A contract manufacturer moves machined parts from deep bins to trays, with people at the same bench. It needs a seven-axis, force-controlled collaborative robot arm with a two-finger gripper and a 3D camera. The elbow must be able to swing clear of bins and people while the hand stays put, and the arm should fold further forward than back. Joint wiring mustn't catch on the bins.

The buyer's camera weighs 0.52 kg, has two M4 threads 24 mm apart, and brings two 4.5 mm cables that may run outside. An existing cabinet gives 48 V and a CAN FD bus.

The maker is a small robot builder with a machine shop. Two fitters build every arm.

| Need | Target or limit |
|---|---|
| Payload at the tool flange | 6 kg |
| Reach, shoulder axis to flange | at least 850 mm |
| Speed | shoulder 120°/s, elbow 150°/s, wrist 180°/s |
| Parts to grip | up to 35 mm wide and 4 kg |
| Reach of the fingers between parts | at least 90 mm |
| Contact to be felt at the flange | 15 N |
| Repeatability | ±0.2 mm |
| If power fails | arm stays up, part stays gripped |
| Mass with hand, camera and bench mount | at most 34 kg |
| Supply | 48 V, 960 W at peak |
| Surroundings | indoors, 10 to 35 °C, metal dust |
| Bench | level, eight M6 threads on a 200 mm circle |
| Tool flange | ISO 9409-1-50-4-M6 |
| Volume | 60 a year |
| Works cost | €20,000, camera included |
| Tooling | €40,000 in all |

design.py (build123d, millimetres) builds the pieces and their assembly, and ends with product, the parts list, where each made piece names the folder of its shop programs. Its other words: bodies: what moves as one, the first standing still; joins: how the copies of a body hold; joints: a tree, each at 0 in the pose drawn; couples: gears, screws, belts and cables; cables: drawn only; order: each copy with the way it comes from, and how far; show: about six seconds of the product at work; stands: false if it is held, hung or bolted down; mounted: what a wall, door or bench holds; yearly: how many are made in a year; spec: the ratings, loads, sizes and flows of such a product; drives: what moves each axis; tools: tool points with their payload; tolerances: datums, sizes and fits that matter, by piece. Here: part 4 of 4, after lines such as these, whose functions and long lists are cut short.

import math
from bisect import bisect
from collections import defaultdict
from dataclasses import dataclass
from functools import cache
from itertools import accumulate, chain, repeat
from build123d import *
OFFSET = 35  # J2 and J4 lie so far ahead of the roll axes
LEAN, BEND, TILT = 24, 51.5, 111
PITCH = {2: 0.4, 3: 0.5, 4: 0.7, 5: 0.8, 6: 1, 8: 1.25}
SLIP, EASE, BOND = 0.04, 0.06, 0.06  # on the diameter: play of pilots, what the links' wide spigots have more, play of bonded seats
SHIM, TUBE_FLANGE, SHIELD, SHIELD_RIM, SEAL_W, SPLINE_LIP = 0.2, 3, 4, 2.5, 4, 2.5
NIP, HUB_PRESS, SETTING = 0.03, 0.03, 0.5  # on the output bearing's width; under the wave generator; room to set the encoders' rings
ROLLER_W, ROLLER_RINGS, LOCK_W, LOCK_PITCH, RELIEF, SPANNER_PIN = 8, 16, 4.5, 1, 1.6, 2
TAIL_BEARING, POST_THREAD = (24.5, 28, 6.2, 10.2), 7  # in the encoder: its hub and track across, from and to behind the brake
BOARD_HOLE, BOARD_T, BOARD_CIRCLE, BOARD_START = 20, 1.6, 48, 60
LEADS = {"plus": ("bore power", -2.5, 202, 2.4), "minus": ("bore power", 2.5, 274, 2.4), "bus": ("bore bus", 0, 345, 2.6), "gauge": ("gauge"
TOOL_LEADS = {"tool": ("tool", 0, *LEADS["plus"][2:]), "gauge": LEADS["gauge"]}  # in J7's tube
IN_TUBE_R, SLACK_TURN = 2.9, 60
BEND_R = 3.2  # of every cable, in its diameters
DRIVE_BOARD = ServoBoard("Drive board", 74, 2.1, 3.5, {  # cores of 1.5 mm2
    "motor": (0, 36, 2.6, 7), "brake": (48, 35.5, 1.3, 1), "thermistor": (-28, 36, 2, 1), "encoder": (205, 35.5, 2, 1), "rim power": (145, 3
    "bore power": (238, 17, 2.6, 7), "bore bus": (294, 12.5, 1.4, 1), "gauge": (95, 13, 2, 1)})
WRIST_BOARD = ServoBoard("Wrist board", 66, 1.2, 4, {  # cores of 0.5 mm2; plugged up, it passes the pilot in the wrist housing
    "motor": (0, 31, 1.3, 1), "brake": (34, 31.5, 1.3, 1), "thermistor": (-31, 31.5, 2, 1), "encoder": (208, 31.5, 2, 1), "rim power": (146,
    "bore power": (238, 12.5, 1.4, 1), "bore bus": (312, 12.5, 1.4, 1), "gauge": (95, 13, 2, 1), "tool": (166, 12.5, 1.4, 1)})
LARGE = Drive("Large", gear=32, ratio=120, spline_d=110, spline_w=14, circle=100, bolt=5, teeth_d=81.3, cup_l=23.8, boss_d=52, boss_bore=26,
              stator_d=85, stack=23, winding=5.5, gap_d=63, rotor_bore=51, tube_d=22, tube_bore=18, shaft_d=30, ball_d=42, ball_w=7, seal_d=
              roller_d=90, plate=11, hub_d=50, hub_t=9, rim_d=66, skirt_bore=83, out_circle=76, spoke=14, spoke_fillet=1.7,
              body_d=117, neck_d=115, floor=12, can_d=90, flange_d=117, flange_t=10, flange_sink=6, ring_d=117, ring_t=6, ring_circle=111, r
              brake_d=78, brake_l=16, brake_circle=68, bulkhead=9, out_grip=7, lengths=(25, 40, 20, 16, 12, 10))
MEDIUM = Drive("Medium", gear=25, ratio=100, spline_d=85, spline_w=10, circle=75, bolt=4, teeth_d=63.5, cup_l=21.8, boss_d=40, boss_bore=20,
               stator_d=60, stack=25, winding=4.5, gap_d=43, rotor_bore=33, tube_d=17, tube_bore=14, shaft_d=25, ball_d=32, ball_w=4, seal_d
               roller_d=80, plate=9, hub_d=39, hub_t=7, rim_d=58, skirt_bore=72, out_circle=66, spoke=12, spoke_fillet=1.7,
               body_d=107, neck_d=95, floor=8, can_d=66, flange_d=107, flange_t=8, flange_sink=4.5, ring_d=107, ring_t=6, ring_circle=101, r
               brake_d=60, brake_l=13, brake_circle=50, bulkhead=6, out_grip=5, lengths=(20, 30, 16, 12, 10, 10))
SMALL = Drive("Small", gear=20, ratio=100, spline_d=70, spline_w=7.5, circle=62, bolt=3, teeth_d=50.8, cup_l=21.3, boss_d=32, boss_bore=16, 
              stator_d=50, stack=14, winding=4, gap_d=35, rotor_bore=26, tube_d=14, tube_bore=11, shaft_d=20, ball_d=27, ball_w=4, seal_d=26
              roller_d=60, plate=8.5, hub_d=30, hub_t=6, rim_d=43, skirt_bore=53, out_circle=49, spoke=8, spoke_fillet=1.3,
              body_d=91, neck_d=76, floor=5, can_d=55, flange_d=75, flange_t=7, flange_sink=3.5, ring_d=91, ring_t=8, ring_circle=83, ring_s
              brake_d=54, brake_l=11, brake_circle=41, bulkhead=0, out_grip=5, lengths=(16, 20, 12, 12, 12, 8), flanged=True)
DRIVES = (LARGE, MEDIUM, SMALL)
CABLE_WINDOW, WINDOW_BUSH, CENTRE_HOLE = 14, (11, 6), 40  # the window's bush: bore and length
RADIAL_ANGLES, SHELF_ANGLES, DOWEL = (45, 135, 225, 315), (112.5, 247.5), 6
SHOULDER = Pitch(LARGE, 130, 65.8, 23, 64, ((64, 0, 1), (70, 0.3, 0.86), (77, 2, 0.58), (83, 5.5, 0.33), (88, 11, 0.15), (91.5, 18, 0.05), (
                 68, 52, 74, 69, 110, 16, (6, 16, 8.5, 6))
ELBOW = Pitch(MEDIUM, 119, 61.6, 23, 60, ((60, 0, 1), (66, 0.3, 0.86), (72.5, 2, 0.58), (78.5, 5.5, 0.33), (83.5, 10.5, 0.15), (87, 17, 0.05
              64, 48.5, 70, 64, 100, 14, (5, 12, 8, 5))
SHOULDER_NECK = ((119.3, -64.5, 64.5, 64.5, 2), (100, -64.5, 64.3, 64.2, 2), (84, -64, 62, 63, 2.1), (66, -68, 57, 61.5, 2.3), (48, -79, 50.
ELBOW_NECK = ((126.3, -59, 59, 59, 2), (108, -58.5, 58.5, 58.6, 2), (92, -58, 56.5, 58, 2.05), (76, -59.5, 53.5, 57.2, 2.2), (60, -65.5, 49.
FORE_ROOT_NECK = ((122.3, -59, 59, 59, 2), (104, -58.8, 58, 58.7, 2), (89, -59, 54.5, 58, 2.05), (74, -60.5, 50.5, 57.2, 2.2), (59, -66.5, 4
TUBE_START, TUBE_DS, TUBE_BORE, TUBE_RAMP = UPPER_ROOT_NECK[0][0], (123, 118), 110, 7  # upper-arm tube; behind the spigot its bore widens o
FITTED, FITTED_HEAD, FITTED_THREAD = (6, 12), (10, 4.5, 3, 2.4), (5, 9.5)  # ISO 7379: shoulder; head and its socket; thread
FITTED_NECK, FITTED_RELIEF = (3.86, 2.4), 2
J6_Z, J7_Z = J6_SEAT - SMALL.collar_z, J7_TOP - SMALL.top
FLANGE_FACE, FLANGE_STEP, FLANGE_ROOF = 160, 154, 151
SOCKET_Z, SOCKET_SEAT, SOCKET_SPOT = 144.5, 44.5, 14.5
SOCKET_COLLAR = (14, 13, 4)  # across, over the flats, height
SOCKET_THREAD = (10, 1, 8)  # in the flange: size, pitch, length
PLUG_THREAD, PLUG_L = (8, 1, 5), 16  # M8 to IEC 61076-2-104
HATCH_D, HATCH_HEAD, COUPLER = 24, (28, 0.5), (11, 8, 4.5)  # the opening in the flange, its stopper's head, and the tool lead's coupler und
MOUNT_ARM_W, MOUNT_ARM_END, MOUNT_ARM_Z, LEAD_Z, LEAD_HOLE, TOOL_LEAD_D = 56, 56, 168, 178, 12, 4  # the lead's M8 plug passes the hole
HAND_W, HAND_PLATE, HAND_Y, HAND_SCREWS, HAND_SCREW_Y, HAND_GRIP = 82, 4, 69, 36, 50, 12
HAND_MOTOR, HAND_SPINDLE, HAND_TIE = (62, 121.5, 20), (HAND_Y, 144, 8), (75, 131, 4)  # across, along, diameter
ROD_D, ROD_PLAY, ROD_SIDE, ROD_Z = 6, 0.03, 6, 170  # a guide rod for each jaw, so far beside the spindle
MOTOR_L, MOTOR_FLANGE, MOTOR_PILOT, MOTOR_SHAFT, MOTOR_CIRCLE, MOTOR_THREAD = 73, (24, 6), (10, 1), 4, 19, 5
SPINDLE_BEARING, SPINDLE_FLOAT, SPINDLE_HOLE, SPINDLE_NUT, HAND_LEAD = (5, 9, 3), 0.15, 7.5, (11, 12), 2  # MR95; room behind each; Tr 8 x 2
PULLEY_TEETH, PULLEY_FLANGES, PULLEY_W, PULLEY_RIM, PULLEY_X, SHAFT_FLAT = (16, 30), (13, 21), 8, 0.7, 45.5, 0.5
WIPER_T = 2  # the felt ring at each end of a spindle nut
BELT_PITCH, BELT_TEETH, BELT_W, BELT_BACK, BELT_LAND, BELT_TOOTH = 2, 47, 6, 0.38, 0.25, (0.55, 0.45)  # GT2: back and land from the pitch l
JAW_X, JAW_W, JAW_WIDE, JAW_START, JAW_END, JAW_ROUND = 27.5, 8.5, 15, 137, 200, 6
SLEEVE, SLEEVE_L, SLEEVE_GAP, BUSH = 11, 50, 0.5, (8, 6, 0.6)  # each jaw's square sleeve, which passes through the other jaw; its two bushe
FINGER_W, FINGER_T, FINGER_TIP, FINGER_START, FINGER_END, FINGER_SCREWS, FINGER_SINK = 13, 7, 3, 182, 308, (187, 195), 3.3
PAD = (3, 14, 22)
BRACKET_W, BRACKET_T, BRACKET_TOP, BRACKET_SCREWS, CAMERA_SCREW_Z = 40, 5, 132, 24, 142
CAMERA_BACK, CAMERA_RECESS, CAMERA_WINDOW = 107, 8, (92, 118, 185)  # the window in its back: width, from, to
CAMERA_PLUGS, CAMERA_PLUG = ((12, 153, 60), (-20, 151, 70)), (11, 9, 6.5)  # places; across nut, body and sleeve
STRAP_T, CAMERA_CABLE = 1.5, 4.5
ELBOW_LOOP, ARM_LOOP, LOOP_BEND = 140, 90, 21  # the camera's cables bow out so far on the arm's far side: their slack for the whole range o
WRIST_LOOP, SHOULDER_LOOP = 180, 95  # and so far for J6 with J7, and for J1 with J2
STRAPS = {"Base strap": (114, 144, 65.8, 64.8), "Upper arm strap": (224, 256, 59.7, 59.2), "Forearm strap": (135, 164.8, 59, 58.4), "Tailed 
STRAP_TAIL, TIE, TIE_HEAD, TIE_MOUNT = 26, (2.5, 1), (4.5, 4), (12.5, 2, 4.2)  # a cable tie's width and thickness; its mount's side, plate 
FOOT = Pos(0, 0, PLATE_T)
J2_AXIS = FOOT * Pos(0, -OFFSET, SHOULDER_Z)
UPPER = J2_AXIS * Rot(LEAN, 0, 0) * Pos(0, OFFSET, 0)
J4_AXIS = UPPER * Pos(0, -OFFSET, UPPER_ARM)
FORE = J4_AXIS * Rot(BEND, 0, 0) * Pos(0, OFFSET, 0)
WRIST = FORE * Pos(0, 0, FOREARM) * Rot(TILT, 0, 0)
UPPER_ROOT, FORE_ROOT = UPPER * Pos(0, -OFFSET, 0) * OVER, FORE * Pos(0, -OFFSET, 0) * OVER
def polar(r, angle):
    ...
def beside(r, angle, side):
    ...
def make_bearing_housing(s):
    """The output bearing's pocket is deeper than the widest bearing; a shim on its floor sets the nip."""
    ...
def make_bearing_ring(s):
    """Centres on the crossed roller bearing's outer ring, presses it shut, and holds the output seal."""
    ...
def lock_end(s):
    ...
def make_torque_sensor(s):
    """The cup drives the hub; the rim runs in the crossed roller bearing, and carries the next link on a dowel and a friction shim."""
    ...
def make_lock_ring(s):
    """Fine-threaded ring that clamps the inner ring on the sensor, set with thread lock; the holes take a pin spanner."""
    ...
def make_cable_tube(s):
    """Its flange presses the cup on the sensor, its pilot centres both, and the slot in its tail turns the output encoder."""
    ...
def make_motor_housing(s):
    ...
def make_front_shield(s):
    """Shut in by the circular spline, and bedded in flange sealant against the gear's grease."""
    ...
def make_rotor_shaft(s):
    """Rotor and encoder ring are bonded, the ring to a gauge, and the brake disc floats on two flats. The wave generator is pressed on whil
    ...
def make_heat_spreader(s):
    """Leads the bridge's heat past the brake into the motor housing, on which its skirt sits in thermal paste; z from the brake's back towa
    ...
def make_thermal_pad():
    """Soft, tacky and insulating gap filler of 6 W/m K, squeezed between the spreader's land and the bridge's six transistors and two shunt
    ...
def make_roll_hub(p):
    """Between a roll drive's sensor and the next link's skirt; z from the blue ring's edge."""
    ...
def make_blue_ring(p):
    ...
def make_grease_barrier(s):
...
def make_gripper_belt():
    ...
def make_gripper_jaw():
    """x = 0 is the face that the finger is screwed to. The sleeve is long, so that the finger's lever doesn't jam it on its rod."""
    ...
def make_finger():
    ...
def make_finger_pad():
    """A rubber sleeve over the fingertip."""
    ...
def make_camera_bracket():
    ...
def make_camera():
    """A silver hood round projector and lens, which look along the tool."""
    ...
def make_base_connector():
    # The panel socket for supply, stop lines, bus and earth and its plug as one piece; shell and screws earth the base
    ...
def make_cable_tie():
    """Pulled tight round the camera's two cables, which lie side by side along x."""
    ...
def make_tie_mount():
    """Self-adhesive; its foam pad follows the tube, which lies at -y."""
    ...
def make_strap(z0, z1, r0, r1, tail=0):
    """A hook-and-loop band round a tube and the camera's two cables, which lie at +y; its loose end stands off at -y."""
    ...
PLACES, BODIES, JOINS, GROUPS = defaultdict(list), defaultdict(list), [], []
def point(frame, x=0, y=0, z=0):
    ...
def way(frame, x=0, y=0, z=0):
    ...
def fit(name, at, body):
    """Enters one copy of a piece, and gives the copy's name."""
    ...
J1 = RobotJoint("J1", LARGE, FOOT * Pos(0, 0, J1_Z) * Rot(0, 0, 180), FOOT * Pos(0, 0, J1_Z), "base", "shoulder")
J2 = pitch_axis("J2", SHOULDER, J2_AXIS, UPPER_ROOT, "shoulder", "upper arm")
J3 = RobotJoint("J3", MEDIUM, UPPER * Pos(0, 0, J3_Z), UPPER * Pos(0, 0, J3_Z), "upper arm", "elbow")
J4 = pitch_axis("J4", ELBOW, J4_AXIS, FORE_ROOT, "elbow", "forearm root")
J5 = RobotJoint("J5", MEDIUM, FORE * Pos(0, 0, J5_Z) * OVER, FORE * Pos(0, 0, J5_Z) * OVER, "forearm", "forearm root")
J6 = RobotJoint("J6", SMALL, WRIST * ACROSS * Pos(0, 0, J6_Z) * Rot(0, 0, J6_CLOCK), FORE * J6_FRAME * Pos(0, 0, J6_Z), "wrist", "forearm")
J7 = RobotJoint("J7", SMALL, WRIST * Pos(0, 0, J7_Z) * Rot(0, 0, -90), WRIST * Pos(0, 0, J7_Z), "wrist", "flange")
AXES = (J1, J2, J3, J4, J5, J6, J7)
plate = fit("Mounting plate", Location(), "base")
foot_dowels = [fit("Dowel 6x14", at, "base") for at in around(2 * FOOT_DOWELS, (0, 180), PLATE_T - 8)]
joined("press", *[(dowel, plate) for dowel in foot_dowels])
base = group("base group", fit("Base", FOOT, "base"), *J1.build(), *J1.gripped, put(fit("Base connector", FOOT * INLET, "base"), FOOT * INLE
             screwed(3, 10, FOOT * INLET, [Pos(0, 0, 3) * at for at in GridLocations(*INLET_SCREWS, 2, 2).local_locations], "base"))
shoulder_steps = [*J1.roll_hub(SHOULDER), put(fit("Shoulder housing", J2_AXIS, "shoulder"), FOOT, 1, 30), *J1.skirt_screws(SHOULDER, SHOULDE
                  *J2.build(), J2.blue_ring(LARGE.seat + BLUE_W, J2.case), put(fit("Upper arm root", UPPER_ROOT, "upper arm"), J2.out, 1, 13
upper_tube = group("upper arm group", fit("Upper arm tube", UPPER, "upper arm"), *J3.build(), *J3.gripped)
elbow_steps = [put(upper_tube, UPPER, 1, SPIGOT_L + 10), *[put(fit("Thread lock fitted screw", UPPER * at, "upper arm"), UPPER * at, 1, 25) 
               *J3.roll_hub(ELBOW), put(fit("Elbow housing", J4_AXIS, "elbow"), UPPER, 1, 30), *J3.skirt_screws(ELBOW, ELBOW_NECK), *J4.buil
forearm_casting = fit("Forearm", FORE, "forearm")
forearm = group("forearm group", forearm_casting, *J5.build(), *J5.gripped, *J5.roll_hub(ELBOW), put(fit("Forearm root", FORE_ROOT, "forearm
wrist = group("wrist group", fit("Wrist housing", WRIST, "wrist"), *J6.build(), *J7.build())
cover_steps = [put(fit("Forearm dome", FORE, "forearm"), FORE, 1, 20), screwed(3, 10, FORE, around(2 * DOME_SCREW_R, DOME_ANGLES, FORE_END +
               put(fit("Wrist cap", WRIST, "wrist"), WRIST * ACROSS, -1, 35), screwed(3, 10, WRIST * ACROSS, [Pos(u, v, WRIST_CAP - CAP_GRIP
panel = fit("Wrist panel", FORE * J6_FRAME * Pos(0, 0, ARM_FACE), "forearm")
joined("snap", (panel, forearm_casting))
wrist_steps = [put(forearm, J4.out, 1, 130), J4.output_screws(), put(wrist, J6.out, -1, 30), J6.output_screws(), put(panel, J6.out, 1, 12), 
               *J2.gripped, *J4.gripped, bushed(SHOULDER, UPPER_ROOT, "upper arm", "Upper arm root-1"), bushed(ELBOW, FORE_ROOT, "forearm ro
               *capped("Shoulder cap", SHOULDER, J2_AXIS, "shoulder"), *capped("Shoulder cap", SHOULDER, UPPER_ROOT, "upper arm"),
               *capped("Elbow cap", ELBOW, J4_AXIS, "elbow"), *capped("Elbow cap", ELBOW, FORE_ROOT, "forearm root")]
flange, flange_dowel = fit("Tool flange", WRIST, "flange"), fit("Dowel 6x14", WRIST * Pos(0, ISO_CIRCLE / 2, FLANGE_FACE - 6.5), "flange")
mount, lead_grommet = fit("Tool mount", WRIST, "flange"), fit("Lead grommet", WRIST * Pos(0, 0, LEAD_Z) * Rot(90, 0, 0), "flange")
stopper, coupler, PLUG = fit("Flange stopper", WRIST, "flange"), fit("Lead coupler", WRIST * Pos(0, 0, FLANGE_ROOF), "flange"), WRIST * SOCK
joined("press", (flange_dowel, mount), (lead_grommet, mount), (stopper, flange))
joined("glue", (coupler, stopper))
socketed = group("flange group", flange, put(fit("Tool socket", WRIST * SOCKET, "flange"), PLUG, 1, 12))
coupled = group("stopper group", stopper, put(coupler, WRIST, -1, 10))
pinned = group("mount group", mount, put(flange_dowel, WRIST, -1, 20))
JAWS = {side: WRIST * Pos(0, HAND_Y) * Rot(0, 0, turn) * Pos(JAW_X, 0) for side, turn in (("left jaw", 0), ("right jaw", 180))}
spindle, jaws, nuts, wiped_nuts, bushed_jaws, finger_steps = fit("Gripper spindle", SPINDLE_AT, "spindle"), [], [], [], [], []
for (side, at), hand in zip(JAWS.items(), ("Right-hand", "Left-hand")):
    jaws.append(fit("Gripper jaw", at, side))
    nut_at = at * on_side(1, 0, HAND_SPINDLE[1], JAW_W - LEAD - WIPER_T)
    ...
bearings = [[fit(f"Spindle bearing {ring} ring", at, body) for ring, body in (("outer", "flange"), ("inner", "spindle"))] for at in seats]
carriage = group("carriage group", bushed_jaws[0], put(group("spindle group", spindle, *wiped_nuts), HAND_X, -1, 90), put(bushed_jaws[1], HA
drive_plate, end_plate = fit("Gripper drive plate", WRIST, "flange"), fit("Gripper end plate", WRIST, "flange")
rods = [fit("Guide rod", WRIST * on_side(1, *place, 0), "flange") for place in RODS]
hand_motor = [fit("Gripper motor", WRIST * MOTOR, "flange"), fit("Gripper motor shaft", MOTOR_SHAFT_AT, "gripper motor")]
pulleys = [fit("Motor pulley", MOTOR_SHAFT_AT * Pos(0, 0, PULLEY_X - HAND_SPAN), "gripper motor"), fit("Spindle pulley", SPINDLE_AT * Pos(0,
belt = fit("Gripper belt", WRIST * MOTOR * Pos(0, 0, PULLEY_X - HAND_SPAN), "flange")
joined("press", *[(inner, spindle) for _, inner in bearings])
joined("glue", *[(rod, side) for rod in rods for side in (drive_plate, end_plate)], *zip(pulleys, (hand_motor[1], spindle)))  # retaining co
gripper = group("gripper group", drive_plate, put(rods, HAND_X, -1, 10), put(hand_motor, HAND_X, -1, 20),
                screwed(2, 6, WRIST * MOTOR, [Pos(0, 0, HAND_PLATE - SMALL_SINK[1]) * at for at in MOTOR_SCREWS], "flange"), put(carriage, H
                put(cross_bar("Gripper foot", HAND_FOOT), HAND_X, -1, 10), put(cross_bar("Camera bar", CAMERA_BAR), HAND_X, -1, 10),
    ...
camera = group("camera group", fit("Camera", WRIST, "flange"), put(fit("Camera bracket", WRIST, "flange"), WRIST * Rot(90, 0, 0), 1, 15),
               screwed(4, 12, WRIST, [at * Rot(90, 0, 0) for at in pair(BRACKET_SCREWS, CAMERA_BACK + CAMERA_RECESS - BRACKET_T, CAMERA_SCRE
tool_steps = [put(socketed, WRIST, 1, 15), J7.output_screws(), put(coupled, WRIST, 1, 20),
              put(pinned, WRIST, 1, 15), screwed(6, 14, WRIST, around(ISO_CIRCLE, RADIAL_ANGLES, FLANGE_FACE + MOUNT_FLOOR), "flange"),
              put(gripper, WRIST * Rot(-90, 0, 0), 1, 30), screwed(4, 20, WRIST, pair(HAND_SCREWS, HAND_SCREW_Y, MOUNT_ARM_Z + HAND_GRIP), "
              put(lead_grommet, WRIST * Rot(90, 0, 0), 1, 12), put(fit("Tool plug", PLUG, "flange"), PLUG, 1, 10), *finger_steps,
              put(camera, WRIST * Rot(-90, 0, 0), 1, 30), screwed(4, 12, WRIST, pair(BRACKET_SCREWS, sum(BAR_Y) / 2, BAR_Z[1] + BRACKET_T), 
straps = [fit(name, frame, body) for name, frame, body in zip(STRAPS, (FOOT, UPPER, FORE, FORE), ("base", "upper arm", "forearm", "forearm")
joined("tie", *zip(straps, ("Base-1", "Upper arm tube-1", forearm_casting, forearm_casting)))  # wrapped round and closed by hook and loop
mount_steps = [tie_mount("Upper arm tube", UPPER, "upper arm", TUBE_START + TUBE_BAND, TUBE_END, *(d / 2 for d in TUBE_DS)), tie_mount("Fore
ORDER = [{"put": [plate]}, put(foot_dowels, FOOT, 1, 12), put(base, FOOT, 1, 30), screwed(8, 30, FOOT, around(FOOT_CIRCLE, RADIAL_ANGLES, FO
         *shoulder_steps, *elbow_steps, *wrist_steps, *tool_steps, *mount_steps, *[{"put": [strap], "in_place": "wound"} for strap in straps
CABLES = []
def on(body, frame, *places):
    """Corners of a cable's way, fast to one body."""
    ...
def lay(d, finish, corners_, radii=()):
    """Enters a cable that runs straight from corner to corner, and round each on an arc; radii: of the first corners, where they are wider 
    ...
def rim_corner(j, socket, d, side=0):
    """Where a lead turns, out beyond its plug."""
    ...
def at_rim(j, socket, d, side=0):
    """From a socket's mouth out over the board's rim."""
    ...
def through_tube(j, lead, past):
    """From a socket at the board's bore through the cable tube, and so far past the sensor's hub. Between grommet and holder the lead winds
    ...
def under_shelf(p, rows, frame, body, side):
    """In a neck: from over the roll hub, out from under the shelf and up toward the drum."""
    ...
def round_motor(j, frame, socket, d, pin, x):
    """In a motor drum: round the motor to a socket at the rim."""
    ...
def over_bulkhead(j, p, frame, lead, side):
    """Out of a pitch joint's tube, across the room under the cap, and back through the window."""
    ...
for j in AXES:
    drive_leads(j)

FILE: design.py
for lead, finish, rim, side, x in (("plus", "red plastic", "rim power", -3, 22), ("minus", "black plastic", "rim power", 0, 26), ("bus", "#6a3fa0 plastic", "rim bus", 3, 30)):
    _, pin, _, d = LEADS[lead]
    plugged = lambda j: at_rim(j, rim, d, pin)
    below = lambda j, drop: on(j.housing, j.board_at, (*rim_corner(j, rim, d, pin), drop))
    angle, _, height, _ = DRIVE_BOARD.sockets[rim]
    lay(d, finish, on("base", FOOT * INLET, (2 * side, 0, -9), (2 * side, 0, -26)) + on("base", J1.board_at, (*beside(58, angle, pin), BOARD_T + height)) + plugged(J1)[:1])
    lay(d, finish, through_tube(J1, lead, 9) + under_shelf(SHOULDER, SHOULDER_NECK, J2_AXIS, "shoulder", side) + round_motor(J2, J2_AXIS, rim, d, pin, x))
    lay(d, finish, over_bulkhead(J2, SHOULDER, UPPER_ROOT, lead, side) + on("upper arm", UPPER_ROOT, (24, OFFSET + side, -TUBE_START - 22)) + below(J3, 17) + plugged(J3)[::-1])
    lay(d, finish, through_tube(J3, lead, 8.5) + under_shelf(ELBOW, ELBOW_NECK, J4_AXIS, "elbow", side) + round_motor(J4, J4_AXIS, rim, d, pin, x))
    lay(d, finish, over_bulkhead(J4, ELBOW, FORE_ROOT, lead, side) + under_shelf(ELBOW, FORE_ROOT_NECK, FORE_ROOT, "forearm root", side)[::-1] + through_tube(J5, lead, 8.5)[::-1])
    lay(d, finish, plugged(J5) + on("forearm", FORE, (24 - side, -38, 252), (14, -side, 260), (58, -side, 258), (72, -side, 320), (82, -side, 345)) + through_tube(J6, lead, 17)[::-1])
    lay(d, finish, plugged(J6) + at_rim(J7, rim, d, -pin)[::-1])


def to_coupler(x, side):
    """In the flange: the loop that lets a lead's end be drawn out of the opening."""
    reach, z = 2 * BEND_R * TOOL_LEADS["tool"][3], FLANGE_ROOF - COUPLER[2] / 2
    return on("flange", WRIST, (x, side * reach, SOCKET_Z), (x + side * reach, side * reach, SOCKET_Z), (x + side * reach, 0, z), (side * COUPLER[0] / 2, 0, z))


*_, turn, d = TOOL_LEADS["tool"]
lay(d, "black plastic", through_tube(J7, "tool", SOCKET_Z - J7_Z - SMALL.hub_z - SMALL.hub_t) + to_coupler(-polar(IN_TUBE_R, turn)[1], -1))
lay(d, "black plastic", on("flange", WRIST, (SOCKET_SEAT - SOCKET_THREAD[2], 0, SOCKET_Z), (-1, 0, SOCKET_Z)) + to_coupler(-1, 1))
lay(TOOL_LEAD_D, "black rubber", on("flange", PLUG, (0, 0, PLUG_L)) + on("flange", WRIST, (86, 0, SOCKET_Z), (58, -52, SOCKET_Z - 12), (20, -78, 148), (0, -60, LEAD_Z))
    + on("flange", WRIST, (0, HAND_SCREW_Y, LEAD_Z), (0, HAND_SCREW_Y, 142), (-27, HAND_SCREW_Y, 142)) + on("flange", WRIST * Pos(-27, *HAND_MOTOR[:2]), (0, *polar(HAND_MOTOR[2] / 2, 120))), [24] * 4)
for (x, y, z), side in zip(CAMERA_PLUGS, (2.4, -2.4)):
    strapped = lambda name, k, past: (side, STRAPS[name][2 + k] + CAMERA_CABLE / 2 + 0.1, STRAPS[name][k] + past)
    lay(CAMERA_CABLE, "black rubber",
        on("flange", WRIST, (x, y, z), (x, y, z - 25), (x - 30, y + 10, -12 - 3 * side)) + on("wrist", WRIST, (-62 - 2 * side, 70, 10 - 2.5 * side), (-WRIST_LOOP, -30, 20 - 2.5 * side))
        + on("forearm", FORE, (2 * side - WRIST_LOOP, 70 - side, 290), (side - 5, 69, 232 + side), strapped("Tailed strap", 1, 9), (side, 62, 128)) + on("forearm root", FORE, (side - 36, 76, 60), (side - 43, 71, 14 - side))
        + on("elbow", UPPER, (side - ELBOW_LOOP, 80, 446 - side), (side - ELBOW_LOOP, 100, 386 + side), (side - 30, 87, 377 + side), (side - 30, 76, 320 - side), (side - ARM_LOOP, 88, 320 - side))
        + on("upper arm", UPPER, (side - ARM_LOOP, 80, 278 + side), (side, 62, 281 + side), strapped("Upper arm strap", 0, -14), (side, 92, 130))
        + on("shoulder", FOOT, (side, 160 + side, 330 - side), (side - SHOULDER_LOOP, 205 + side, 265 - side), (side - SHOULDER_LOOP, 160 + side, 200 + side), (side, 100, 205 + side))
        + on("base", FOOT, strapped("Base strap", 1, 14), strapped("Base strap", 0, -4), (side, 84, 92), (side - 24, 104 + side, 92), (1.5 * side - 62, 124 + side, 70), (1.5 * side - 75, 150, -9.5), (1.5 * side - 75, 230, -9.5)),
        chain([60] * 12, (LOOP_BEND + way * side for way in (1, 1, -1, -1, 1)), repeat(60)))


def tie_together(body, near):
    """A cable tie on the straight run that passes this place; both camera cables go square through it."""
    runs = []
    for rows in (cable["through"] for cable in CABLES[-2:]):
        k, run = min(enumerate(Edge.make_line(a[1], b[1]) for a, b in zip(rows, rows[1:])), key=lambda pair: pair[1].distance_to(near))
        runs.append((rows, k, run.closest_points(near)[0], run % 0))
    (_, _, a, along), (_, _, b, _) = runs
    for rows, k, spot, _ in runs:
        rows[k + 1:k + 1] = [[body, [round(v, 2) for v in spot + along * end * TIE[0] / 2], [round(v, 4) for v in along]] for end in (-1, 1)]
    at = Plane((a + b) / 2, b - a - along * (b - a).dot(along), along).location
    return {"put": [fit("Cable tie", at, body)], "in_place": "tied"}


ORDER += [tie_together(body, (frame * Pos(*near)).position) for body, frame, near in (("forearm root", FORE, (-39, 72, 41)), ("elbow", UPPER, (-30, 80, 346)), ("upper arm", UPPER, (0, 101, 105)))]


def copies(name, piece):
    return [at * piece for at in PLACES[name]]


if __name__ == "__main__":
    assembly = Compound(children=[
        *copies("Mounting plate", make_mounting_plate()),  # Mounting plate
        *copies("Dowel 6x14", make_dowel(DOWEL, 14)),  # Dowel 6x14
        *copies("Dowel 5x10", make_dowel(5, 10)),  # Dowel 5x10
        *copies("Dowel 4x10", make_dowel(4, 10)),  # Dowel 4x10
        *copies("Dowel 3x8", make_dowel(3, 8)),  # Dowel 3x8
        *copies("Base", make_base()),  # Base
        *copies("Strain gauge", make_strain_gauge()),  # Strain gauge
        *copies("Gauge board", make_gauge_board()),  # Gauge board
        *copies("Encoder reader", make_encoder_reader()),  # Encoder reader
        *copies("Drive board", make_servo_board(DRIVE_BOARD)),  # Drive board
        *copies("Wrist board", make_servo_board(WRIST_BOARD)),  # Wrist board
        *copies("Window bush", make_window_bush()),  # Window bush
        *copies("Board grommet", make_board_grommet(DRIVE_BOARD, LEADS)),  # Board grommet
        *copies("J6 board grommet", make_board_grommet(WRIST_BOARD, LEADS)),  # J6 board grommet
        *copies("J7 board grommet", make_board_grommet(WRIST_BOARD, TOOL_LEADS)),  # J7 board grommet
        *copies("Thermal pad", make_thermal_pad()),  # Thermal pad
        *copies("Gauge board insulator", make_gauge_board_insulator()),  # Gauge board insulator
        *copies("Base connector", make_base_connector()),  # Base connector
        *copies("Shoulder housing", make_shoulder_housing()),  # Shoulder housing
        *copies("Upper arm root", make_upper_arm_root()),  # Upper arm root
        *copies("Upper arm tube", make_upper_arm_tube()),  # Upper arm tube
        *copies("Elbow housing", make_elbow_housing()),  # Elbow housing
        *copies("Forearm", make_forearm()),  # Forearm
        *copies("Forearm root", make_forearm_root()),  # Forearm root
        *copies("Forearm dome", make_forearm_dome()),  # Forearm dome
        *copies("Wrist housing", make_wrist_housing()),  # Wrist housing
        *copies("Wrist cap", make_wrist_cap()),  # Wrist cap
        *copies("Wrist panel", make_wrist_panel()),  # Wrist panel
        *copies("Shoulder cap", make_drum_cap(SHOULDER)),  # Shoulder cap
        *copies("Elbow cap", make_drum_cap(ELBOW)),  # Elbow cap
        *copies("Tool flange", make_tool_flange()),  # Tool flange
        *copies("Tool mount", make_tool_mount()),  # Tool mount
        *copies("Lead grommet", make_lead_grommet()),  # Lead grommet
        *copies("Gripper drive plate", make_gripper_plate(1)),  # Gripper drive plate
        *copies("Gripper end plate", make_gripper_plate(-1)),  # Gripper end plate
        *copies("Gripper foot", make_cross_bar(HAND_FOOT)),  # Gripper foot
        *copies("Camera bar", make_cross_bar(CAMERA_BAR)),  # Camera bar
        *copies("Gripper tie bar", make_tie_bar()),  # Gripper tie bar
        *copies("Guide rod", make_guide_rod()),  # Guide rod
        *copies("Guide bush", make_guide_bush()),  # Guide bush
        *copies("Gripper motor", make_gripper_motor()),  # Gripper motor
        *copies("Gripper motor shaft", make_gripper_motor_shaft()),  # Gripper motor shaft
        *copies("Motor pulley", make_pulley(0, MOTOR_SHAFT)),  # Motor pulley
        *copies("Spindle pulley", make_pulley(1, SPINDLE_BEARING[0])),  # Spindle pulley
        *copies("Gripper belt", make_gripper_belt()),  # Gripper belt
        *copies("Belt cover", make_belt_cover()),  # Belt cover
        *copies("Spindle bearing outer ring", make_spindle_bearing_ring(outer=True)),  # Spindle bearing outer ring
        *copies("Spindle bearing inner ring", make_spindle_bearing_ring(outer=False)),  # Spindle bearing inner ring
        *copies("Right-hand spindle nut", make_spindle_nut()),  # Right-hand spindle nut
        *copies("Left-hand spindle nut", make_spindle_nut()),  # Left-hand spindle nut
        *copies("Nut wiper", make_nut_wiper()),  # Nut wiper
        *copies("Gripper jaw", make_gripper_jaw()),  # Gripper jaw
        *copies("Gripper spindle", make_gripper_spindle()),  # Gripper spindle
        *copies("Finger", make_finger()),  # Finger
        *copies("Finger pad", make_finger_pad()),  # Finger pad
        *copies("Camera", make_camera()),  # Camera
        *copies("Camera bracket", make_camera_bracket()),  # Camera bracket
        *copies("Tool socket", make_tool_socket()),  # Tool socket
        *copies("Tool plug", make_tool_plug()),  # Tool plug
        *copies("Flange stopper", make_flange_stopper()),  # Flange stopper
        *copies("Lead coupler", make_lead_coupler()),  # Lead coupler
        *copies("Base strap", make_strap(*STRAPS["Base strap"])),  # Base strap
        *copies("Upper arm strap", make_strap(*STRAPS["Upper arm strap"])),  # Upper arm strap
        *copies("Forearm strap", make_strap(*STRAPS["Forearm strap"])),  # Forearm strap
        *copies("Tailed strap", make_strap(*STRAPS["Tailed strap"], STRAP_TAIL)),  # Tailed strap
        *copies("Cable tie", make_cable_tie()),  # Cable tie
        *copies("Tie mount", make_tie_mount()),  # Tie mount
        *copies("Large bearing housing", make_bearing_housing(LARGE)),  # Large bearing housing
        *copies("Large bearing ring", make_bearing_ring(LARGE)),  # Large bearing ring
        *copies("Large torque sensor", make_torque_sensor(LARGE)),  # Large torque sensor
        *copies("Large lock ring", make_lock_ring(LARGE)),  # Large lock ring
        *copies("Large cable tube", make_cable_tube(LARGE)),  # Large cable tube
        *copies("Large motor housing", make_motor_housing(LARGE)),  # Large motor housing
        *copies("Large front shield", make_front_shield(LARGE)),  # Large front shield
        *copies("Large rotor shaft", make_rotor_shaft(LARGE)),  # Large rotor shaft
        *copies("Large heat spreader", make_heat_spreader(LARGE)),  # Large heat spreader
        *copies("Large roll hub", make_roll_hub(SHOULDER)),  # Large roll hub
        *copies("Large blue ring", make_blue_ring(SHOULDER)),  # Large blue ring
        *copies("Large reducer circular spline", make_circular_spline(LARGE)),  # Large reducer circular spline
        *copies("Large reducer flexspline", make_flexspline(LARGE)),  # Large reducer flexspline
        *copies("Large reducer wave generator", make_wave_generator(LARGE)),  # Large reducer wave generator
        *copies("Large friction shim", make_friction_shim(LARGE)),  # Large friction shim
        *copies("Large output shim", make_output_shim(LARGE)),  # Large output shim
        *copies("Large motor stator", make_stator(LARGE)),  # Large motor stator
        *copies("Large motor rotor", make_rotor(LARGE)),  # Large motor rotor
        *copies("Large crossed roller bearing outer ring", make_roller_ring(LARGE, outer=True)),  # Large crossed roller bearing outer ring
        *copies("Large crossed roller bearing inner ring", make_roller_ring(LARGE, outer=False)),  # Large crossed roller bearing inner ring
        *copies("Large ball bearing outer ring", make_ball_ring(LARGE, outer=True)),  # Large ball bearing outer ring
        *copies("Large ball bearing inner ring", make_ball_ring(LARGE, outer=False)),  # Large ball bearing inner ring
        *copies("Large bearing shim", make_bearing_shim(LARGE)),  # Large bearing shim
        *copies("Large roller bearing shim", make_roller_shim(LARGE)),  # Large roller bearing shim
        *copies("Large V-ring", make_v_ring(LARGE)),  # Large V-ring
        *copies("Large harness holder", make_harness_holder(LARGE)),  # Large harness holder
        *copies("Large grease barrier", make_grease_barrier(LARGE)),  # Large grease barrier
        *copies("Large shaft seal", make_shaft_seal(LARGE)),  # Large shaft seal
        *copies("Large output seal", make_output_seal(LARGE)),  # Large output seal
        *copies("Large brake body", make_brake_body(LARGE)),  # Large brake body
        *copies("Large brake disc", make_brake_disc(LARGE)),  # Large brake disc
        *copies("Large motor encoder ring", make_motor_encoder_ring(LARGE)),  # Large motor encoder ring
        *copies("Large output encoder ring", make_output_encoder_ring(LARGE)),  # Large output encoder ring
        *copies("Medium bearing housing", make_bearing_housing(MEDIUM)),  # Medium bearing housing
        *copies("Medium bearing ring", make_bearing_ring(MEDIUM)),  # Medium bearing ring
        *copies("Medium torque sensor", make_torque_sensor(MEDIUM)),  # Medium torque sensor
        *copies("Medium lock ring", make_lock_ring(MEDIUM)),  # Medium lock ring
        *copies("Medium cable tube", make_cable_tube(MEDIUM)),  # Medium cable tube
        *copies("Medium motor housing", make_motor_housing(MEDIUM)),  # Medium motor housing
        *copies("Medium front shield", make_front_shield(MEDIUM)),  # Medium front shield
        *copies("Medium rotor shaft", make_rotor_shaft(MEDIUM)),  # Medium rotor shaft
        *copies("Medium heat spreader", make_heat_spreader(MEDIUM)),  # Medium heat spreader
        *copies("Medium roll hub", make_roll_hub(ELBOW)),  # Medium roll hub
        *copies("Medium blue ring", make_blue_ring(ELBOW)),  # Medium blue ring
        *copies("Medium reducer circular spline", make_circular_spline(MEDIUM)),  # Medium reducer circular spline
        *copies("Medium reducer flexspline", make_flexspline(MEDIUM)),  # Medium reducer flexspline
        *copies("Medium reducer wave generator", make_wave_generator(MEDIUM)),  # Medium reducer wave generator
        *copies("Medium friction shim", make_friction_shim(MEDIUM)),  # Medium friction shim
        *copies("Medium output shim", make_output_shim(MEDIUM)),  # Medium output shim
        *copies("Medium motor stator", make_stator(MEDIUM)),  # Medium motor stator
        *copies("Medium motor rotor", make_rotor(MEDIUM)),  # Medium motor rotor
        *copies("Medium crossed roller bearing outer ring", make_roller_ring(MEDIUM, outer=True)),  # Medium crossed roller bearing outer ring
        *copies("Medium crossed roller bearing inner ring", make_roller_ring(MEDIUM, outer=False)),  # Medium crossed roller bearing inner ring
        *copies("Medium ball bearing outer ring", make_ball_ring(MEDIUM, outer=True)),  # Medium ball bearing outer ring
        *copies("Medium ball bearing inner ring", make_ball_ring(MEDIUM, outer=False)),  # Medium ball bearing inner ring
        *copies("Medium bearing shim", make_bearing_shim(MEDIUM)),  # Medium bearing shim
        *copies("Medium roller bearing shim", make_roller_shim(MEDIUM)),  # Medium roller bearing shim
        *copies("Medium V-ring", make_v_ring(MEDIUM)),  # Medium V-ring
        *copies("Medium harness holder", make_harness_holder(MEDIUM)),  # Medium harness holder
        *copies("Medium grease barrier", make_grease_barrier(MEDIUM)),  # Medium grease barrier
        *copies("Medium shaft seal", make_shaft_seal(MEDIUM)),  # Medium shaft seal
        *copies("Medium output seal", make_output_seal(MEDIUM)),  # Medium output seal
        *copies("Medium brake body", make_brake_body(MEDIUM)),  # Medium brake body
        *copies("Medium brake disc", make_brake_disc(MEDIUM)),  # Medium brake disc

        *copies("Medium motor encoder ring", make_motor_encoder_ring(MEDIUM)),  # Medium motor encoder ring
        *copies("Medium output encoder ring", make_output_encoder_ring(MEDIUM)),  # Medium output encoder ring
        *copies("Small bearing housing", make_bearing_housing(SMALL)),  # Small bearing housing
        *copies("Small bearing ring", make_bearing_ring(SMALL)),  # Small bearing ring
        *copies("Small torque sensor", make_torque_sensor(SMALL)),  # Small torque sensor
        *copies("Small lock ring", make_lock_ring(SMALL)),  # Small lock ring
        *copies("Small cable tube", make_cable_tube(SMALL)),  # Small cable tube
        *copies("Small motor housing", make_motor_housing(SMALL)),  # Small motor housing
        *copies("Small front shield", make_front_shield(SMALL)),  # Small front shield
        *copies("Small rotor shaft", make_rotor_shaft(SMALL)),  # Small rotor shaft
        *copies("Small reducer circular spline", make_circular_spline(SMALL)),  # Small reducer circular spline
        *copies("Small reducer flexspline", make_flexspline(SMALL)),  # Small reducer flexspline
        *copies("Small reducer wave generator", make_wave_generator(SMALL)),  # Small reducer wave generator
        *copies("Small friction shim", make_friction_shim(SMALL)),  # Small friction shim
        *copies("Small output shim", make_output_shim(SMALL)),  # Small output shim
        *copies("Small motor stator", make_stator(SMALL)),  # Small motor stator
        *copies("Small motor rotor", make_rotor(SMALL)),  # Small motor rotor
        *copies("Small crossed roller bearing outer ring", make_roller_ring(SMALL, outer=True)),  # Small crossed roller bearing outer ring
        *copies("Small crossed roller bearing inner ring", make_roller_ring(SMALL, outer=False)),  # Small crossed roller bearing inner ring
        *copies("Small ball bearing outer ring", make_ball_ring(SMALL, outer=True)),  # Small ball bearing outer ring
        *copies("Small ball bearing inner ring", make_ball_ring(SMALL, outer=False)),  # Small ball bearing inner ring
        *copies("Small bearing shim", make_bearing_shim(SMALL)),  # Small bearing shim
        *copies("Small roller bearing shim", make_roller_shim(SMALL)),  # Small roller bearing shim
        *copies("Small V-ring", make_v_ring(SMALL)),  # Small V-ring
        *copies("Small harness holder", make_harness_holder(SMALL)),  # Small harness holder
        *copies("Small grease barrier", make_grease_barrier(SMALL)),  # Small grease barrier
        *copies("Small shaft seal", make_shaft_seal(SMALL)),  # Small shaft seal
        *copies("Small output seal", make_output_seal(SMALL)),  # Small output seal
        *copies("Small brake body", make_brake_body(SMALL)),  # Small brake body
        *copies("Small brake disc", make_brake_disc(SMALL)),  # Small brake disc
        *copies("Small motor encoder ring", make_motor_encoder_ring(SMALL)),  # Small motor encoder ring
        *copies("Small output encoder ring", make_output_encoder_ring(SMALL)),  # Small output encoder ring
        *copies("Screw M2x6", make_screw(2, 6)),  # Screw M2x6
        *copies("Cap screw M3x10", make_screw(3, 10)),  # Cap screw M3x10
        *copies("Screw M3x10", make_screw(3, 10)),  # Screw M3x10
        *copies("Screw M3x12", make_screw(3, 12)),  # Screw M3x12
        *copies("Screw M3x16", make_screw(3, 16)),  # Screw M3x16
        *copies("Screw M3x20", make_screw(3, 20)),  # Screw M3x20
        *copies("Thread lock screw M4x10", make_screw(4, 10)),  # Thread lock screw M4x10
        *copies("Screw M4x12", make_screw(4, 12)),  # Screw M4x12
        *copies("Screw M4x16", make_screw(4, 16)),  # Screw M4x16
        *copies("Screw M4x20", make_screw(4, 20)),  # Screw M4x20
        *copies("Screw M4x30", make_screw(4, 30)),  # Screw M4x30
        *copies("Thread lock fitted screw", make_fitted_screw()),  # Thread lock fitted screw
        *copies("Thread lock screw M5x12", make_screw(5, 12)),  # Thread lock screw M5x12
        *copies("Screw M5x16", make_screw(5, 16)),  # Screw M5x16
        *copies("Screw M5x20", make_screw(5, 20)),  # Screw M5x20
        *copies("Screw M5x25", make_screw(5, 25)),  # Screw M5x25
        *copies("Screw M5x40", make_screw(5, 40)),  # Screw M5x40
        *copies("Screw M6x14", make_screw(6, 14)),  # Screw M6x14
        *copies("Thread lock screw M6x16", make_screw(6, 16)),  # Thread lock screw M6x16
        *copies("Screw M8x30", make_screw(8, 30)),  # Screw M8x30
    ])

# ================================================================ the product
GREY, BLUE = "#85869c paint", "#1468dc anodised aluminium"
CAST, BAR, STRONG = "aluminium A356", "aluminium 6061-T6", "aluminium 7075-T6"


def made(name, material, finish, **more):
    return {name: {"folder": name.lower().replace(" ", "_"), "material": material, "finish": finish, **more}}


def bought(name, what, material, finish, grams, **more):
    return {name: {"bought": what, "material": material, "finish": finish, "grams": grams, **more}}


def thread(d, start, end, male=False, pitch=None):
    return {"male": male, "d": d, "pitch": pitch or PITCH[d], "from": list(start), "to": list(end)}


ENCODER = "dual magnetic encoder with its own bearing, absolute 19 bit output ring on a keyed hub of 13.5, 16.5 or 21.5, SPI, 3.3 V 0.08 A"


def drive_pieces(s, series, torque, motor, brake, watts, static, ball, grams):
    n, g = s.name, iter(grams)
    gear = f"strain wave reducer, {series} cup component set {s.gear}, {s.ratio} to 1, {torque} N m, large-bore wave generator"
    frameless = f"frameless torque motor {s.stator_d} x {s.stack}, bore {s.rotor_bore}, {motor} N m, 48 V, with thermistor"
    roller = f"crossed roller bearing {s.roller_d} x {s.roller_od} x {ROLLER_W}, split outer ring, {static} kN"
    bearing = f"thin section ball bearing {ball}, {s.shaft_d} x {s.ball_d} x {s.ball_w}, shielded"
    holding = f"spring-applied brake {brake} N m, 24 V {watts} W, hollow, bore {s.brake_bore} with two flats, {s.brake_d} x {s.brake_l}"
    posts = [thread(3, (*polar(BOARD_CIRCLE / 2, a), s.brake_z), (*polar(BOARD_CIRCLE / 2, a), s.brake_z + POST_THREAD)) for a in brake_threads(s)]
    lock = lambda male: [thread(s.lock_d, (0, 0, lock_end(s)), (0, 0, s.roller_z), male, LOCK_PITCH)]
    return {
        **made(f"{n} bearing housing", STRONG, GREY if s.flanged else "anodised aluminium"), **made(f"{n} bearing ring", STRONG, BLUE if s.flanged else "anodised aluminium"),
        **made(f"{n} torque sensor", STRONG, "anodised aluminium", threads=lock(True)), **made(f"{n} lock ring", "steel C45", "blackened steel", threads=lock(False)),
        **made(f"{n} cable tube", STRONG, "anodised aluminium"), **made(f"{n} motor housing", BAR, "anodised aluminium"),
        **made(f"{n} front shield", BAR, "anodised aluminium"), **made(f"{n} rotor shaft", "alloy steel 42CrMo4", "ground steel"), **made(f"{n} grease barrier", "foam", "dark grey foam"),
        **bought(f"{n} reducer circular spline", gear, "cast iron", "grey steel", next(g)), **bought(f"{n} reducer flexspline", gear, "alloy steel", "bright steel", next(g)),
        **bought(f"{n} reducer wave generator", gear, "bearing steel", "bright steel", next(g)),
        **bought(f"{n} friction shim", f"diamond-coated friction shim {s.hub_d} x {SHIM}", "spring steel", "grey steel", round(s.hub_d ** 2 / 1300, 1)),
        **bought(f"{n} output shim", f"diamond-coated friction shim {s.sensor_d - 1.5} x {SHIM}", "spring steel", "grey steel", round(s.sensor_d ** 2 / 1800, 1)),
        **bought(f"{n} motor stator", frameless, "electrical steel and copper", "copper", next(g)), **bought(f"{n} motor rotor", frameless, "steel and magnets", "dark steel", next(g)),
        **bought(f"{n} crossed roller bearing outer ring", roller, "bearing steel", "ground steel", next(g)), **bought(f"{n} crossed roller bearing inner ring", roller, "bearing steel", "ground steel", next(g)),
        **bought(f"{n} ball bearing outer ring", bearing, "bearing steel", "ground steel", next(g)), **bought(f"{n} ball bearing inner ring", bearing, "bearing steel", "ground steel", next(g)),
        **bought(f"{n} bearing shim", f"outer ring shim for bearing {ball}, chosen from 0.5 to 1.1 for 0.05 of end play", "spring steel", "bright steel", round(s.ball_d ** 2 / 1600, 1)),
        **bought(f"{n} roller bearing shim", f"outer ring shim {s.roller_d + 9} x {s.roller_od}, chosen from 0.1 to 0.4 in steps of 0.02 for {NIP} of nip", "spring steel", "bright steel", round(s.roller_od / 62, 1)),
        **bought(f"{n} V-ring", f"V-ring seal, type A, for a shaft of {s.tube_d}, NBR", "rubber NBR", "black rubber", 1),
        **bought(f"{n} harness holder", f"slit four-hole cable insert for a bore of {s.tube_bore}", "rubber NBR", "black rubber", round(s.tube_bore ** 2 / 140, 1)),
        **bought(f"{n} shaft seal", f"shaft seal {s.shaft_d} x {s.seal_d} x {SEAL_W}, NBR", "rubber NBR", "black rubber", 3),
        **bought(f"{n} output seal", f"shaft seal {s.sensor_d} x {s.sensor_d + 6} x {SEAL_W}, NBR", "rubber NBR", "black rubber", 6),
        **bought(f"{n} brake body", holding, "mild steel S235", "zinc steel", next(g), threads=posts), **bought(f"{n} brake disc", holding, "steel hub, lined disc", "dark steel", next(g)),
        **bought(f"{n} motor encoder ring", f"magnetic encoder ring 40, bore {s.magnet_bore}, absolute 17 bit", "steel with a magnetic face", "black steel", 18),
        **bought(f"{n} output encoder ring", ENCODER, "steel with a magnetic face", "black steel", round(44 - 1.3 * s.tube_d))}


GEAR_MOTOR = "brushless servo gear motor 20 x 73, 5.3 to 1, 48 V 30 W, 0.11 N m at 2300 rpm, with encoder, RS-485 driver and fixed lead with M8 plug"
LEAD_SCREW = "right- and left-hand lead screw Tr 8 x 2, thread 74 long, with ends of 5 and two greased bronze nuts 11 x 12"
MINIATURE = "miniature ball bearing MR95ZZ, 5 x 9 x 3, shielded"
PIECES = {
    **made("Mounting plate", BAR, "aluminium"), **made("Upper arm tube", BAR, GREY), **made("Tool flange", STRONG, BLUE),
    **{k: v for name in ("Base", "Shoulder housing", "Upper arm root", "Elbow housing", "Forearm root", "Forearm", "Wrist housing") for k, v in made(name, CAST, GREY).items()},
    **{k: v for name in ("Shoulder cap", "Elbow cap", "Forearm dome", "Wrist cap", "Wrist panel", "Belt cover") for k, v in made(name, "PA12", GREY).items()},
    **{k: v for s in (LARGE, MEDIUM) for k, v in {**made(f"{s.name} blue ring", BAR, BLUE), **made(f"{s.name} roll hub", STRONG, "anodised aluminium"),
                                                  **made(f"{s.name} heat spreader", BAR, "anodised aluminium")}.items()},
    **drive_pieces(LARGE, "high-torque", 178, 2.4, 3, 12, 12.4, 6806, (445, 178, 267, 520, 205, 68, 52, 16, 10, 370, 45)),
    **drive_pieces(MEDIUM, "high-torque", 87, 1.1, 1.3, 9, 11.3, 6705, (210, 84, 126, 290, 120, 62, 48, 4, 3, 170, 25)),
    **drive_pieces(SMALL, "standard", 40, 0.42, 0.5, 6, 8.7, 6704, (140, 56, 84, 112, 49, 45, 35, 4, 2, 115, 15)),
    **made("Drive board", "FR4", "green"), **made("Wrist board", "FR4", "green"), **made("Gauge board", "FR4", "green"), **made("Gauge board insulator", "PC", "black plastic"),
    **made("Thermal pad", "silicone", "grey rubber"),
    **{k: v for name, holes in (("Board", "four"), ("J6 board", "four"), ("J7 board", "two"))
       for k, v in bought(f"{name} grommet", f"slit {holes}-hole cable grommet for a hole of {BOARD_HOLE}", "rubber NBR", "black rubber", 1.5).items()},
    **bought("Window bush", f"slit cable bush {CABLE_WINDOW} x {WINDOW_BUSH[0]}", "rubber NBR", "black rubber", 0.5),
    **bought("Lead grommet", f"slit cable insert {LEAD_HOLE} x {TOOL_LEAD_D}", "rubber NBR", "black rubber", 1),
    **bought("Encoder reader", ENCODER, "FR4 on an aluminium carrier", "green plastic", 16),
    **bought("Strain gauge", "foil strain gauge 350 ohm, 1.5 mm grid", "polyimide and constantan", "#c8872a plastic", 0.01),
    **bought("Base connector", "hybrid connector with plug, 2 poles 60 V 40 A, earth and 8 signal poles", "zinc die casting", "black plastic", 140),
    **bought("Tool socket", "circular panel socket M8 A, 4 pins, 60 V 3 A, rear thread M10 x 1, with pigtail", "brass", "bright nickel", 7,
             threads=[thread(SOCKET_THREAD[0], (0, 0, 0), (0, 0, -SOCKET_THREAD[2]), True, SOCKET_THREAD[1]),
                      thread(PLUG_THREAD[0], (0, 0, SOCKET_COLLAR[2]), (0, 0, SOCKET_COLLAR[2] - PLUG_THREAD[2] - 1), False, PLUG_THREAD[1])]),
    **bought("Tool plug", "moulded plug M8 A, 4 pins, 60 V 3 A, on the gripper's lead", "PVC and brass", "black plastic", 4, threads=[thread(PLUG_THREAD[0], (0, 0, 0), (0, 0, -PLUG_THREAD[2]), True, PLUG_THREAD[1])]),
    **bought("Flange stopper", f"blind grommet for a hole of {HATCH_D}", "rubber NBR", "black rubber", 2),
    **bought("Lead coupler", "keyed wire-to-wire connector pair, 4 pins at 1.25, 125 V 2 A, on adhesive tape", "PA6", "white plastic", 0.4),
    **made("Tool mount", BAR, "#141416 anodised aluminium"), **made("Camera bracket", BAR, "aluminium"), **made("Finger", STRONG, "#34322f anodised aluminium"),
    **bought("Finger pad", "dip-moulded rubber tip 13 x 3 x 22", "rubber NBR", "#8a8fa0 rubber", 1.5),
    **{k: v for name in ("Gripper drive plate", "Gripper end plate", "Gripper foot", "Camera bar") for k, v in made(name, BAR, "aluminium").items()},
    **made("Gripper jaw", STRONG, "aluminium"), **made("Gripper tie bar", "stainless steel 303", "bright steel"),
    **bought("Guide rod", f"hardened and ground linear shaft {ROD_D} f8 x {HAND_W}", "stainless steel 420", "ground steel", 18),
    **bought("Guide bush", f"wrapped composite bush {ROD_D} x {BUSH[0]} x {BUSH[1]}", "mild steel strip with sintered bronze and PTFE lining", "tin-plated steel", 0.99),
    **bought("Gripper motor", GEAR_MOTOR, "steel, copper and magnets", "bright steel", 122, threads=[thread(2, at.position, at.position - (0, 0, MOTOR_THREAD)) for at in MOTOR_SCREWS]),
    **bought("Gripper motor shaft", GEAR_MOTOR, "stainless steel 420", "bright steel", 2),
    **{k: v for name, teeth, shaft, grams in zip(("Motor pulley", "Spindle pulley"), PULLEY_TEETH, (MOTOR_SHAFT, SPINDLE_BEARING[0]), (1.4, 5.5))
       for k, v in bought(name, f"flanged timing pulley GT2, {teeth} teeth, {BELT_W} mm belt, no hub, bore {shaft} with a flat", "aluminium", "bright aluminium", grams).items()},
    **bought("Gripper belt", f"timing belt GT2, {BELT_W} wide, endless, {BELT_TEETH * BELT_PITCH} long, {BELT_TEETH} teeth", "rubber", "black rubber", 0.7, flexible=True),
    **bought("Gripper spindle", LEAD_SCREW, "stainless steel 304", "bright steel", 26),
    **bought("Right-hand spindle nut", LEAD_SCREW, "phosphor bronze", "bronze", 5), **bought("Left-hand spindle nut", LEAD_SCREW, "phosphor bronze", "bronze", 5),
    **bought("Nut wiper", f"self-adhesive felt ring {SPINDLE_NUT[0]} x 7 x {WIPER_T}", "wool felt", "grey fabric", 0.03),
    **bought("Spindle bearing outer ring", MINIATURE, "bearing steel", "ground steel", 0.4), **bought("Spindle bearing inner ring", MINIATURE, "bearing steel", "ground steel", 0.3),
    **bought("Camera", "structured-light 3D camera, 12 V 20 W, USB 3", "aluminium", "#b4b4b2 paint", 520, inside="dark grey paint",
             threads=[thread(4, (x, CAMERA_BACK + CAMERA_RECESS, CAMERA_SCREW_Z), (x, CAMERA_BACK + CAMERA_RECESS + 9, CAMERA_SCREW_Z)) for x in (-BRACKET_SCREWS / 2, BRACKET_SCREWS / 2)]),
    **{k: v for name, (z0, z1, *_) in STRAPS.items() for k, v in bought(name, f"hook-and-loop cable strap, {round(z1 - z0)} wide", "fabric", "black fabric", round((z1 - z0) / 3)).items()},
    **bought("Cable tie", f"nylon cable tie, {TIE[0]} wide, cut short", "PA6", "black plastic", 0.1), **bought("Tie mount", f"self-adhesive cable tie mount {TIE_MOUNT[0]} x {TIE_MOUNT[0]}", "PA6", "white plastic", 0.4),
    **bought("Thread lock fitted screw", f"shoulder screw {FITTED[0]} x {FITTED[1]}, M5, ISO 7379, 12.9", "alloy steel", "blackened steel", 6,
             threads=[thread(FITTED_THREAD[0], (0, 0, -FITTED_NECK[1]), (0, 0, -FITTED_THREAD[1]), True)]),
    **{name: {"bought": "ISO2338 " + name.split()[-1]} for name in PLACES if name.startswith("Dowel")},
    **{name: {"bought": "ISO4762 " + name.split()[-1], "finish": "blackened steel"} for name in PLACES if "crew M" in name}}

# Each axis: parent, child, range from straight up, angle as it stands, rated and peak N m, degrees a second.
# Rated is the lesser of the gear's own figure and motor x ratio x 0.7. Ranges and peaks are the controller's limits. Leaning back, the upper-arm tube would meet the shoulder's neck at about 94 degrees.
MOTION = {J1.name: ("base", "shoulder", way(FOOT, z=1), (-178, 178), 0, 178, 330, 120), J2.name: ("shoulder", "upper arm", [1, 0, 0], (-90, 140), LEAN, 178, 330, 120),
          J3.name: ("upper arm", "elbow", way(UPPER, z=1), (-178, 178), 0, 75, 155, 150), J4.name: ("elbow", "forearm root", [1, 0, 0], (-60, 145), BEND, 75, 155, 150),
          J5.name: ("forearm root", "forearm", way(FORE, z=1), (-178, 178), 0, 75, 155, 180), J6.name: ("forearm", "wrist", [1, 0, 0], (-120, 120), TILT, 28, 70, 180),
          J7.name: ("wrist", "flange", way(WRIST, z=1), (-180, 180), 0, 28, 70, 180)}
JAW_TRAVEL = JAW_X - FINGER_T - PAD[0] / 2  # until the pads meet
joints, drives, couples = [], [], []
for j in AXES:
    parent, child, axis, (low, high), now, rated, peak, speed = MOTION[j.name]
    joints += [{"name": j.name, "type": "hinge", "on": parent, "moves": child, "at": point(j.at), "axis": axis, "range": [low - now, high - now]},
               {"name": f"{j.name} rotor", "type": "hinge", "on": j.housing, "moves": f"{j.name} rotor", "at": point(j.at), "axis": axis}]
    drives.append({"joint": j.name, "by": [j.stator, j.rotor], "rated": rated, "peak": peak, "speed": speed, "brake": True})
    couples.append({"follows": f"{j.name} rotor", "drive": j.name, "ratio": -j.s.ratio if j.housing == parent else j.s.ratio, "between": [j.wave, j.cup], "unit": True})
for side, at in JAWS.items():
    joints.append({"name": side, "type": "slide", "on": "flange", "moves": side, "at": point(at, z=HAND_SPINDLE[1]), "axis": way(at, x=-1), "range": [-1, JAW_TRAVEL]})
joints += [{"name": name, "type": "hinge", "on": "flange", "moves": name, "at": point(WRIST, 0, *place[:2]), "axis": [1, 0, 0]} for name, place in (("spindle", HAND_SPINDLE), ("gripper motor", HAND_MOTOR))]
# The motor's 0.11 N m give 0.2 N m at the spindle and, at 36% in the thread, 112 N at each nut. The bushes' friction leaves 62 N at each pad, so both jaws together are rated 120 N.
# The peak is held to what the belt carries, 26 N. The thread locks itself, so the grip stays when the power goes.
drives.append({"joint": "left jaw", "by": hand_motor, "rated": 120, "peak": 140, "speed": 40})
couples += [{"follows": "spindle", "drive": "left jaw", "ratio": 360 / HAND_LEAD, "between": [spindle, nuts[0]], "unit": True},
            {"follows": "right jaw", "drive": "spindle", "ratio": HAND_LEAD / 360, "between": [nuts[1], spindle], "unit": True},
            {"follows": "gripper motor", "drive": "spindle", "between": pulleys, "belt": belt}]

product = {
    "name": "Seven-axis force-controlled collaborative robot arm",
    "yearly": 60,
    "pieces": PIECES,
    "bodies": dict(BODIES),
    "joins": JOINS,
    "joints": joints,
    "drives": drives,
    "couples": couples,
    "tools": [{"on": flange, "at": point(WRIST, z=FLANGE_FACE), "payload_kg": 6}],
    "cables": CABLES,
    "order": GROUPS + ORDER,
    "tolerances": {
        **{f"{s.name} motor housing": {"datums": [[s.shield_d / 2 + 1, 0, -s.spline_w], [0, s.spline_d / 2 + 0.01, 1 - s.spline_w]],
                                       "features": [{"at": [0, s.shield_d / 2 + 0.01, s.shield_seat + 1], "size": "H7", "position": 0.03}]} for s in DRIVES},
        **{f"{s.name} front shield": {"datums": [[s.shield_d / 2 - 1, 0, s.shield_seat]], "features": [{"at": [0, s.shield_d / 2, s.shield_seat + 1], "size": "h6"}]} for s in DRIVES},
        **{f"{s.name} bearing housing": {"datums": [[0, s.roller_od / 2 - 1, s.roller_floor]], "features": [{"at": [0, s.roller_od / 2 + 0.01, s.roller_z + 3], "size": "JS7"}]} for s in DRIVES},
        **{f"{s.name} cable tube": {"datums": [[0, s.boss_d / 2 - 1, s.tube_z + TUBE_FLANGE]], "features": [{"at": [0, (s.tail_d - SLIP) / 2, s.tube_end + 4], "size": "js7"}]} for s in DRIVES},
        "together": [["Upper arm tube", "Upper arm root"]]},
    "stands": False,
    "mounted": [plate],  # by eight M6 that belong to the bench
    "show": [{"move": {"J1": -35, "J2": 8, "J7": 40}, "seconds": 1},
             {"move": {"J2": 22, "J4": 38, "J6": -66}, "seconds": 1},
             {"move": {"left jaw": 16}, "seconds": 0.5},
             {"move": {"J1": 10, "J2": -12, "J3": 35, "J4": 20, "J5": -40, "J6": -25, "J7": -30}, "seconds": 1.2},
             {"move": {"J1": 40, "J2": 22, "J3": 0, "J4": 38, "J5": 0, "J6": -66, "J7": -150}, "seconds": 1.3},
             {"move": {"left jaw": 0}, "seconds": 0.4},
             {"move": {"J1": 0, "J2": 0, "J4": 0, "J6": 0, "J7": 0}, "seconds": 1.2}],
    "spec": {"grams": 30200, "volts": 48, "watts": 960, "mates": [["Base-1", "PCD 160"], [flange, "PCD 50"]]},
}
